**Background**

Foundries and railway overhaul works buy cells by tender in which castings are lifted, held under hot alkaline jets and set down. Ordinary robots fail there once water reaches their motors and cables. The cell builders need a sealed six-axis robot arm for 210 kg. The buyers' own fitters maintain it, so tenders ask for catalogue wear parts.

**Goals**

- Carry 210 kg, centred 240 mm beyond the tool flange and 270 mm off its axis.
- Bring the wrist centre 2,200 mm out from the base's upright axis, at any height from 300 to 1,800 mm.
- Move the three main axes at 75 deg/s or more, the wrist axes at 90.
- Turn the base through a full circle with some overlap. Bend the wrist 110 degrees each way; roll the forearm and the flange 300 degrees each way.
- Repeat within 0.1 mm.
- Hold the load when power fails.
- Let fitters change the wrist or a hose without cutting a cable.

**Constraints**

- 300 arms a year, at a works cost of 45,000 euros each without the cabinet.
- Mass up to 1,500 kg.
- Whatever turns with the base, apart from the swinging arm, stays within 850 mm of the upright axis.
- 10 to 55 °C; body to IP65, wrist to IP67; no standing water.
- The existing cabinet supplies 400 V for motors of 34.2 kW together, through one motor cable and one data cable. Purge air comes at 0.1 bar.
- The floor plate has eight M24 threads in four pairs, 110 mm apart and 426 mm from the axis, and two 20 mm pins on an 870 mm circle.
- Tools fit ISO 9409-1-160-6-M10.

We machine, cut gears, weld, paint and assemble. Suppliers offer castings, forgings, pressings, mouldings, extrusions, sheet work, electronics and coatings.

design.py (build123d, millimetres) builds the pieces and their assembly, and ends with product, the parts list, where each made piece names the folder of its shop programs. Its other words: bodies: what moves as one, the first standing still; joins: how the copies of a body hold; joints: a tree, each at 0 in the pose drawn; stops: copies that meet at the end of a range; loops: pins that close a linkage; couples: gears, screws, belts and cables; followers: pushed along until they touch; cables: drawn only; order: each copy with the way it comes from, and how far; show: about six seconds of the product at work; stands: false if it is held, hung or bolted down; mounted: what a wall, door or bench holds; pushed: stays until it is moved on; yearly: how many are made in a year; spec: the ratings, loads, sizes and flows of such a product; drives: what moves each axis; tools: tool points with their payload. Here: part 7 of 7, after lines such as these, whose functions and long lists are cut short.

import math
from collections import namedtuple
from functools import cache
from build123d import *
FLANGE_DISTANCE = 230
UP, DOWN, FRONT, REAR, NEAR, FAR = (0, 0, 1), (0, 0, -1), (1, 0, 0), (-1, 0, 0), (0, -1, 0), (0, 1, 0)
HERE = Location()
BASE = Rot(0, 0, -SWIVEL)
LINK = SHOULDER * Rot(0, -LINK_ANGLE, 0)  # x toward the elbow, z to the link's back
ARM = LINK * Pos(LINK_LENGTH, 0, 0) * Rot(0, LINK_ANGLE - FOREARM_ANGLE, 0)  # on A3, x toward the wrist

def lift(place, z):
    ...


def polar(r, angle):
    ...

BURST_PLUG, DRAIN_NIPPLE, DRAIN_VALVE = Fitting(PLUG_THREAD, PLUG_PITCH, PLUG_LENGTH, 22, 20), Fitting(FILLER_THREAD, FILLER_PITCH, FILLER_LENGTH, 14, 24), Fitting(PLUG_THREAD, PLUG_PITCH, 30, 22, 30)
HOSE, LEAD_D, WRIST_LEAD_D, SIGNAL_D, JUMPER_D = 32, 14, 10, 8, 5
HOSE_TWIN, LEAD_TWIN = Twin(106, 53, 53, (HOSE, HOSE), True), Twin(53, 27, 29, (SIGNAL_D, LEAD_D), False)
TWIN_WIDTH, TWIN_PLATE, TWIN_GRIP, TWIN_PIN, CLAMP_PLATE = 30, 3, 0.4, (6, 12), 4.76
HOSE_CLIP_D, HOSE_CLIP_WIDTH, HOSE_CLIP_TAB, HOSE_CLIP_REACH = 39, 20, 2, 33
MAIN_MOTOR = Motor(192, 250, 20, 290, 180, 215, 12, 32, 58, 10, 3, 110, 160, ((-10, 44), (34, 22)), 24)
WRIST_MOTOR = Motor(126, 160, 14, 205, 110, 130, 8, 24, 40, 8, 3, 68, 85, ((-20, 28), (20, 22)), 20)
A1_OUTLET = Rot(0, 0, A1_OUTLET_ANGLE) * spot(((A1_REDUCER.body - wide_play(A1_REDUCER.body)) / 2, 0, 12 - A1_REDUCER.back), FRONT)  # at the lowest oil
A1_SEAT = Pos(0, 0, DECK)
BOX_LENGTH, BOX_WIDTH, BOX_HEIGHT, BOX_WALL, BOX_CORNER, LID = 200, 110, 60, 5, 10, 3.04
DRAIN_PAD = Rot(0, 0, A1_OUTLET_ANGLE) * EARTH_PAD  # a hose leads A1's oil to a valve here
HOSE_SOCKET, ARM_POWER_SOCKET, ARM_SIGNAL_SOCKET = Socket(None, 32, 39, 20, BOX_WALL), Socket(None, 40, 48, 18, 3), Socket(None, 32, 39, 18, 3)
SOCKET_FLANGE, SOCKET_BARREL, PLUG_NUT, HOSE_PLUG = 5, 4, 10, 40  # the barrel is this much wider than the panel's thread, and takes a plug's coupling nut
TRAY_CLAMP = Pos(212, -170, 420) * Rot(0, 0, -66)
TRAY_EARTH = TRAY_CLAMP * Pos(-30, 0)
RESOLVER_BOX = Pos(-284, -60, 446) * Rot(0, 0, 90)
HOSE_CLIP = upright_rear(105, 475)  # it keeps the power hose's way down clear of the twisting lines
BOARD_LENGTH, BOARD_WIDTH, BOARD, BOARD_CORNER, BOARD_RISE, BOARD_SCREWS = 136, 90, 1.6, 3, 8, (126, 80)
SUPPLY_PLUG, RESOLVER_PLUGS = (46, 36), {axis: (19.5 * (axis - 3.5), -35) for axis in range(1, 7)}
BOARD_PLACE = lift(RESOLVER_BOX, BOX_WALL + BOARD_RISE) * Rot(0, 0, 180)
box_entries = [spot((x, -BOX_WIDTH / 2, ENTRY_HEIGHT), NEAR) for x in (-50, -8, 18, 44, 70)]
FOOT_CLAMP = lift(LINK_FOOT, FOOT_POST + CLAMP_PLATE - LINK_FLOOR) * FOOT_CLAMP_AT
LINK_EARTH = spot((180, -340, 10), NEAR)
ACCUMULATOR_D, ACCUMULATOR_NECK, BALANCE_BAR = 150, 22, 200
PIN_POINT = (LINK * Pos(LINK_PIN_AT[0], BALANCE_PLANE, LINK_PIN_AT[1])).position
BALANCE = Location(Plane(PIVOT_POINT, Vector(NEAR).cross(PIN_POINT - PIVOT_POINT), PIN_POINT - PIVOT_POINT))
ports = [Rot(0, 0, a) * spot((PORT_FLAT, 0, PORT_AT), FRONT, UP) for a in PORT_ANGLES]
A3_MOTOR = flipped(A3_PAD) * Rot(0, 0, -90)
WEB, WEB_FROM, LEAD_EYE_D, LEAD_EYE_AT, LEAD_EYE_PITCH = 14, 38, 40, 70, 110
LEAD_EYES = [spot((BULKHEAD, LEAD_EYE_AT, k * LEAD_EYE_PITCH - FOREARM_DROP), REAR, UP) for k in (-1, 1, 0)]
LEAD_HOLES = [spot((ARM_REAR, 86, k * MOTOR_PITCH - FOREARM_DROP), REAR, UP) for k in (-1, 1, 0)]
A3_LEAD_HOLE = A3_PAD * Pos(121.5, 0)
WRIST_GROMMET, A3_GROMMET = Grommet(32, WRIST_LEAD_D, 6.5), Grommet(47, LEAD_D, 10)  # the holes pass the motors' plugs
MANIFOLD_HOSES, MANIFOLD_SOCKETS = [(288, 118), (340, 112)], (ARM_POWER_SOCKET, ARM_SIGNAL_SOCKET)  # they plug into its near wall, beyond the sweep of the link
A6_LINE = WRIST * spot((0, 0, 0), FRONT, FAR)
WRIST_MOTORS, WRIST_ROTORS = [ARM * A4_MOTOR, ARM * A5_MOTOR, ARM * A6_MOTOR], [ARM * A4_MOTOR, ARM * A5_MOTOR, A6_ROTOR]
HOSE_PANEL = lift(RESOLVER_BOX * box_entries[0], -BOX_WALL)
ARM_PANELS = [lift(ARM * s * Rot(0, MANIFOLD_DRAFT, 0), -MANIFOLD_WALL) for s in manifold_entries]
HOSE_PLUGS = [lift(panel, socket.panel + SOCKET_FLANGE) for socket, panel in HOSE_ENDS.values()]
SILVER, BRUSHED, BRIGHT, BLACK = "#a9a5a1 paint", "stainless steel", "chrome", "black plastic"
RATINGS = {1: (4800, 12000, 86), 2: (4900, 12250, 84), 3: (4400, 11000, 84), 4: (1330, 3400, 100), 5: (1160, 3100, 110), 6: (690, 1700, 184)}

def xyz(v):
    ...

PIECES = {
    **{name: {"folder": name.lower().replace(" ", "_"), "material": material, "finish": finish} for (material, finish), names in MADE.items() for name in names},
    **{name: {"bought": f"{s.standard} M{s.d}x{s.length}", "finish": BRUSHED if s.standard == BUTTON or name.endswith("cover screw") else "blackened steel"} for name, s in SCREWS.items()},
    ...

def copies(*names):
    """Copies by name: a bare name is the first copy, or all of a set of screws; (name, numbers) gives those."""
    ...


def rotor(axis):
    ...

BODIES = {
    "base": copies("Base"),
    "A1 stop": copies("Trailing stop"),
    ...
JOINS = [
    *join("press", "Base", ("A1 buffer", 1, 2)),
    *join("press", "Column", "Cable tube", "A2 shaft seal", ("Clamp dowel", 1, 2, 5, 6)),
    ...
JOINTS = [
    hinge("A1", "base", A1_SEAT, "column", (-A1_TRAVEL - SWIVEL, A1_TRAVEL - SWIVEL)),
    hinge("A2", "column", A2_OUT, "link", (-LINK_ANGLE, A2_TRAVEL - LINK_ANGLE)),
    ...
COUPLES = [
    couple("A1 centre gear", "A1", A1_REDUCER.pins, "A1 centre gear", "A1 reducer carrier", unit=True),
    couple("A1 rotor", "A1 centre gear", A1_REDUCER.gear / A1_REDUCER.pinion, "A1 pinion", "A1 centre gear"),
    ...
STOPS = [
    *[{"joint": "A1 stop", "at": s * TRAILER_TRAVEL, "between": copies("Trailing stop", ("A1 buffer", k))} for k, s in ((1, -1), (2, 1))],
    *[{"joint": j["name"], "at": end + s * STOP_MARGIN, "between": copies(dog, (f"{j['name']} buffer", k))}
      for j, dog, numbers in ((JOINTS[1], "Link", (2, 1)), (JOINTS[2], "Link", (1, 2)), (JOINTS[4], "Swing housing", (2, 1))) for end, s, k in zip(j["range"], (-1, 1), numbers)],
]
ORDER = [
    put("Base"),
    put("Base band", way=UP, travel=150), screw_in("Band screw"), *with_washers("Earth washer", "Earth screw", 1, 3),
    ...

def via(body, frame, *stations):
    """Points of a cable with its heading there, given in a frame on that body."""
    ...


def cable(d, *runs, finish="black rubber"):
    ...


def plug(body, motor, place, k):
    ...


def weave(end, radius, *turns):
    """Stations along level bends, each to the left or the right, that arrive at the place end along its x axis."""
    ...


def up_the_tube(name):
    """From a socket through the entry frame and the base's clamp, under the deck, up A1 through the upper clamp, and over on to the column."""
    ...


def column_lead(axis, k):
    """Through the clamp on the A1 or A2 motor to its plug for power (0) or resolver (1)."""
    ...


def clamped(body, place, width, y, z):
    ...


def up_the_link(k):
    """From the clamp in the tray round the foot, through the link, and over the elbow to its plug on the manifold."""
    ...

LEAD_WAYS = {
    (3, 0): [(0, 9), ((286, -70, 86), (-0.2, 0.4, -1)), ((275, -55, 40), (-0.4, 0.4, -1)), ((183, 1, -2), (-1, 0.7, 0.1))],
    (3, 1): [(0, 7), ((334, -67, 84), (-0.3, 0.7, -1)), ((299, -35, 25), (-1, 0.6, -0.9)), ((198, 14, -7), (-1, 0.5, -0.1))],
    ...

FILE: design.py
def arm_lead(axis, k):
    """From a socket in the manifold to a motor's plug."""
    ((u, v), *way), rise = LEAD_WAYS[axis, k], (1 - 2 * k) * (A3_GROMMET if axis == 3 else WRIST_GROMMET).apart
    start = via("forearm", ARM_PANELS[k], ((v, -u, -MANIFOLD_SOCKETS[k].tail), DOWN))
    if axis == 3:
        hole = A3_LEAD_HOLE.position
        grommet, end = [((hole.X, hole.Y + along, rise), FAR) for along in (-30, 10)], plug("forearm", MAIN_MOTOR, ARM * A3_MOTOR, k)
    else:
        stations = ((LEAD_EYES[axis - 4].position, (WEB + 5, 0)), (LEAD_HOLES[axis - 4].position, (20, -12)))
        grommet, end = [((hole.X + along, hole.Y, hole.Z + rise), REAR) for hole, ends in stations for along in ends], plug("forearm", WRIST_MOTOR, WRIST_MOTORS[axis - 4], k)
    return cable(SIGNAL_D if k else LEAD_D if axis == 3 else WRIST_LEAD_D, start, via("forearm", ARM, *way, *grommet), end)


# By line: its arch out of the upper clamp (toward, radius, sweep), then its way on the column
COLUMN_WAYS = {
    "hose": [(40, 105, 150), ((160, 200, 644), (-0.23, 0.59, -1)), ((119, 227, 533), (-0.5, -0.21, -1)), ((90, 181, 467), (-0.24, -1, -0.68))],
    "A1": [(85, 50, 180), ((55, 64, 530), (0.2, -0.1, -1)), ((38, 85, 455), (-1, 1, -0.9)), ((2, 121, 450), (-1, 1, 0.6))],
    "A2": [(-10, 50, 60), ((137, 10, 773), (1, 0.4, -0.1))],
    "data": [(255, 32, 30), ((45, -16, 745), (-0.6, -0.9, 1)), ((-83, -13, 734), (-0.8, 0, -1)), ((-137, -32, 556), (-0.3, -0.1, -1))],
    "air": [(180, 32, 120), ((-139, -30, 610), (0, -0.3, -1))],
}
# The power hose from its clip round the upright's corner, and the signal hose from the resolver box, to the clamp in the tray
CORNER_WAY = weave(Pos(-TWIN_WIDTH / 2, HOSE_TWIN.centres / 2, HOSE_TWIN.height / 2), 102, 100, -56)
SIGNAL_WAY = [((-50, -101, 465), (1, -0.06, -0.01)), ((144, -121, 453), (1, -0.71, -0.26))]
RESOLVER_WAYS = {1: [((-93, 48, 461), (1, 0.6, -0.3)), ((-29, 122, 452), (0.3, 1, 0.2))], 2: [((-34, 56, 576), (1, 0.4, 0.7)), ((146, 68, 703), (1, 0.1, 0.7))]}


def gland(k, inward=False):
    stations = [((0, 0, -BOX_WALL), DOWN if inward else UP), ((0, 0, 24), DOWN if inward else UP)]
    return via("column", RESOLVER_BOX * box_entries[k], *(stations[::-1] if inward else stations))


def board_plug(at, way):
    return via("column", BOARD_PLACE, ((*at, BOARD + 8), way))


def jumper(axis):
    """From the back of the signal hose's socket to a resolver plug on the board."""
    return cable(JUMPER_D, via("column", HOSE_PANEL, ((*polar(8, 90 * axis), -HOSE_SOCKET.tail), DOWN)), board_plug(RESOLVER_PLUGS[axis], (0, -0.4, -1)))


# The controller stands in a cabinet of its own, with the stop circuit that takes away drive power and closes the brakes.
# Rails at the motor socket: six inverter outputs, 400 V three-phase with earth; A1 to A3 18 A, peak 54 A, on 6 mm2; A4 to A6 6 A, peak 18 A, on 1.5 mm2; brakes 24 V, 1 A each.
# Rails at the data socket: 24 V 0.5 A and the RS-422 link, to J1 of the resolver board. Purge air at 0.1 bar fills the resolver box, the signal hose and the forearm.
# Earth: the studs on the base; each power lead's earth core, which bonds column and forearm through their motors; and a lead of 10 mm2 from the column to the link.
# A1 and A2: power and brake by their own leads from the motor socket; resolver and winding sensor by leads to J2 and J3.
# A3 to A6: power and brakes in the power hose, resolvers and winding sensors in the signal hose to J4 to J7. Both hoses plug into the manifold, from whose sockets the forearm's own leads run to the motors.
# So the forearm comes off, and each hose or lead is changed, by its plugs alone: those of 50 and 44 pass the box's window of 54, the A1 tube of 80 and the link.
CABLES = [
    cable(HOSE, up_the_tube("hose"), clamped("column", HOSE_CLIP * Rot(0, 0, -90), HOSE_CLIP_WIDTH, -HOSE_CLIP_REACH, HOSE_CLIP_D / 2), via("column", TRAY_CLAMP, *CORNER_WAY), up_the_link(0)),
    cable(HOSE, via("column", HOSE_PLUGS[2], ((0, 0, 24), UP), ((0, 0, HOSE_PLUG), UP)), via("column", HERE, *SIGNAL_WAY), up_the_link(1)),
    cable(LEAD_D, up_the_tube("A1"), column_lead(1, 0)),
    cable(LEAD_D, up_the_tube("A2"), column_lead(2, 0)),
    cable(SIGNAL_D, up_the_tube("data"), gland(2, True), via("column", RESOLVER_BOX, ((-3, -20, 33), (-1, 0.4, -0.2))), board_plug(SUPPLY_PLUG, (0.5, 1, -0.2))),
    cable(SIGNAL_D, up_the_tube("air"), gland(1, True), finish=BLACK),
    *[cable(SIGNAL_D, board_plug(RESOLVER_PLUGS[axis], (0, 0.5, 1)), gland(5 - axis), via("column", HERE, *RESOLVER_WAYS[axis]), column_lead(axis, 1)) for axis in (1, 2)],
    cable(6, via("column", TRAY_EARTH, ((-10, 0, 3), (-0.3, 0, 1))), via("column", TRAY_CLAMP, ((0, 12, 72), FRONT)), via("column", HERE, ((231, -318, 468), (0, -1, 0.2)), ((256, -404, 515), (0.6, -0.7, 1))),
          via("link", HERE, ((316, -413, 618), (0.4, 0.4, 1))), via("link", LINK * FOOT_CLAMP, ((-15, 14, 80), FRONT)), via("link", LINK * LINK_EARTH, ((-10, 0, 3.5), FRONT)), finish="green plastic"),
    cable(10, via("base", BASE * A1_SEAT * A1_OUTLET, ((0, 0, DRAIN_NIPPLE.height), UP)), via("base", BASE * DRAIN_PAD, ((0, 0, -DRAIN_VALVE.stud), UP))),  # A1's drain hose
    *[arm_lead(axis, k) for axis in (3, 4, 5, 6) for k in (0, 1)],
    *[jumper(axis) for axis in (3, 4, 5, 6)],
]

product = {
    "name": "Sealed six-axis foundry robot, 210 kg payload",
    "yearly": 300,
    "pieces": PIECES,
    "bodies": BODIES,
    "joins": JOINS,
    "joints": JOINTS,
    "loops": [{"between": ["rod", "link"], "at": xyz(PIN_POINT), "axis": list(NEAR)}],
    "couples": COUPLES,
    "followers": [{"joint": "A1 stop", "between": copies("Trailing stop", "Column"), "pushed": True}],
    "stops": STOPS,
    "drives": [{"joint": f"A{axis}", "by": [copies(("Main motor", axis) if axis < 4 else ("Wrist motor", axis - 3))[0], rotor(axis)[0]], "rated": rated, "peak": peak, "speed": speed, "brake": True, **({"with": "A4"} if axis > 4 else {})}
               for axis, (rated, peak, speed) in RATINGS.items()],  # the A6 motor turns with A5 as well as with A4
    "tools": [{"on": "Tool flange-1", "at": xyz(lift(A6_LINE, FLANGE_DISTANCE).position), "payload_kg": 210}],
    "cables": CABLES,
    "order": ORDER,
    "show": [
        {"move": {"A1": -50, "A2": -55, "A3": 15, "A5": -66}, "seconds": 1.5},
        {"move": {"A2": -78, "A3": 30, "A5": -58, "A6": 90}, "seconds": 1},
        {"move": {"A1": 45, "A2": -35, "A3": 25, "A4": 90, "A5": 45, "A6": -180}, "seconds": 1.8},
        {"move": {"A4": -90, "A5": -80, "A6": 180}, "seconds": 1.2},
        {"move": {f"A{axis}": 0 for axis in RATINGS}, "seconds": 1.5},
    ],
    "stands": False,
    "mounted": ["Base-1"],  # by eight M24 bolts and two pins, which belong to the floor plate
    "spec": {
        "grams": 1330000,
        "volts": 400,
        "watts": 34200,  # the six motors together
        "loads": [{"in": "Barrel-1", "bar": BALANCE_BAR}],
        "flows": [{"of": "oil", "bar": BALANCE_BAR, "in": xyz((BALANCE * ports[0]).position), "out": xyz((BALANCE * ports[1]).position), "bore": 6}],
    },
}
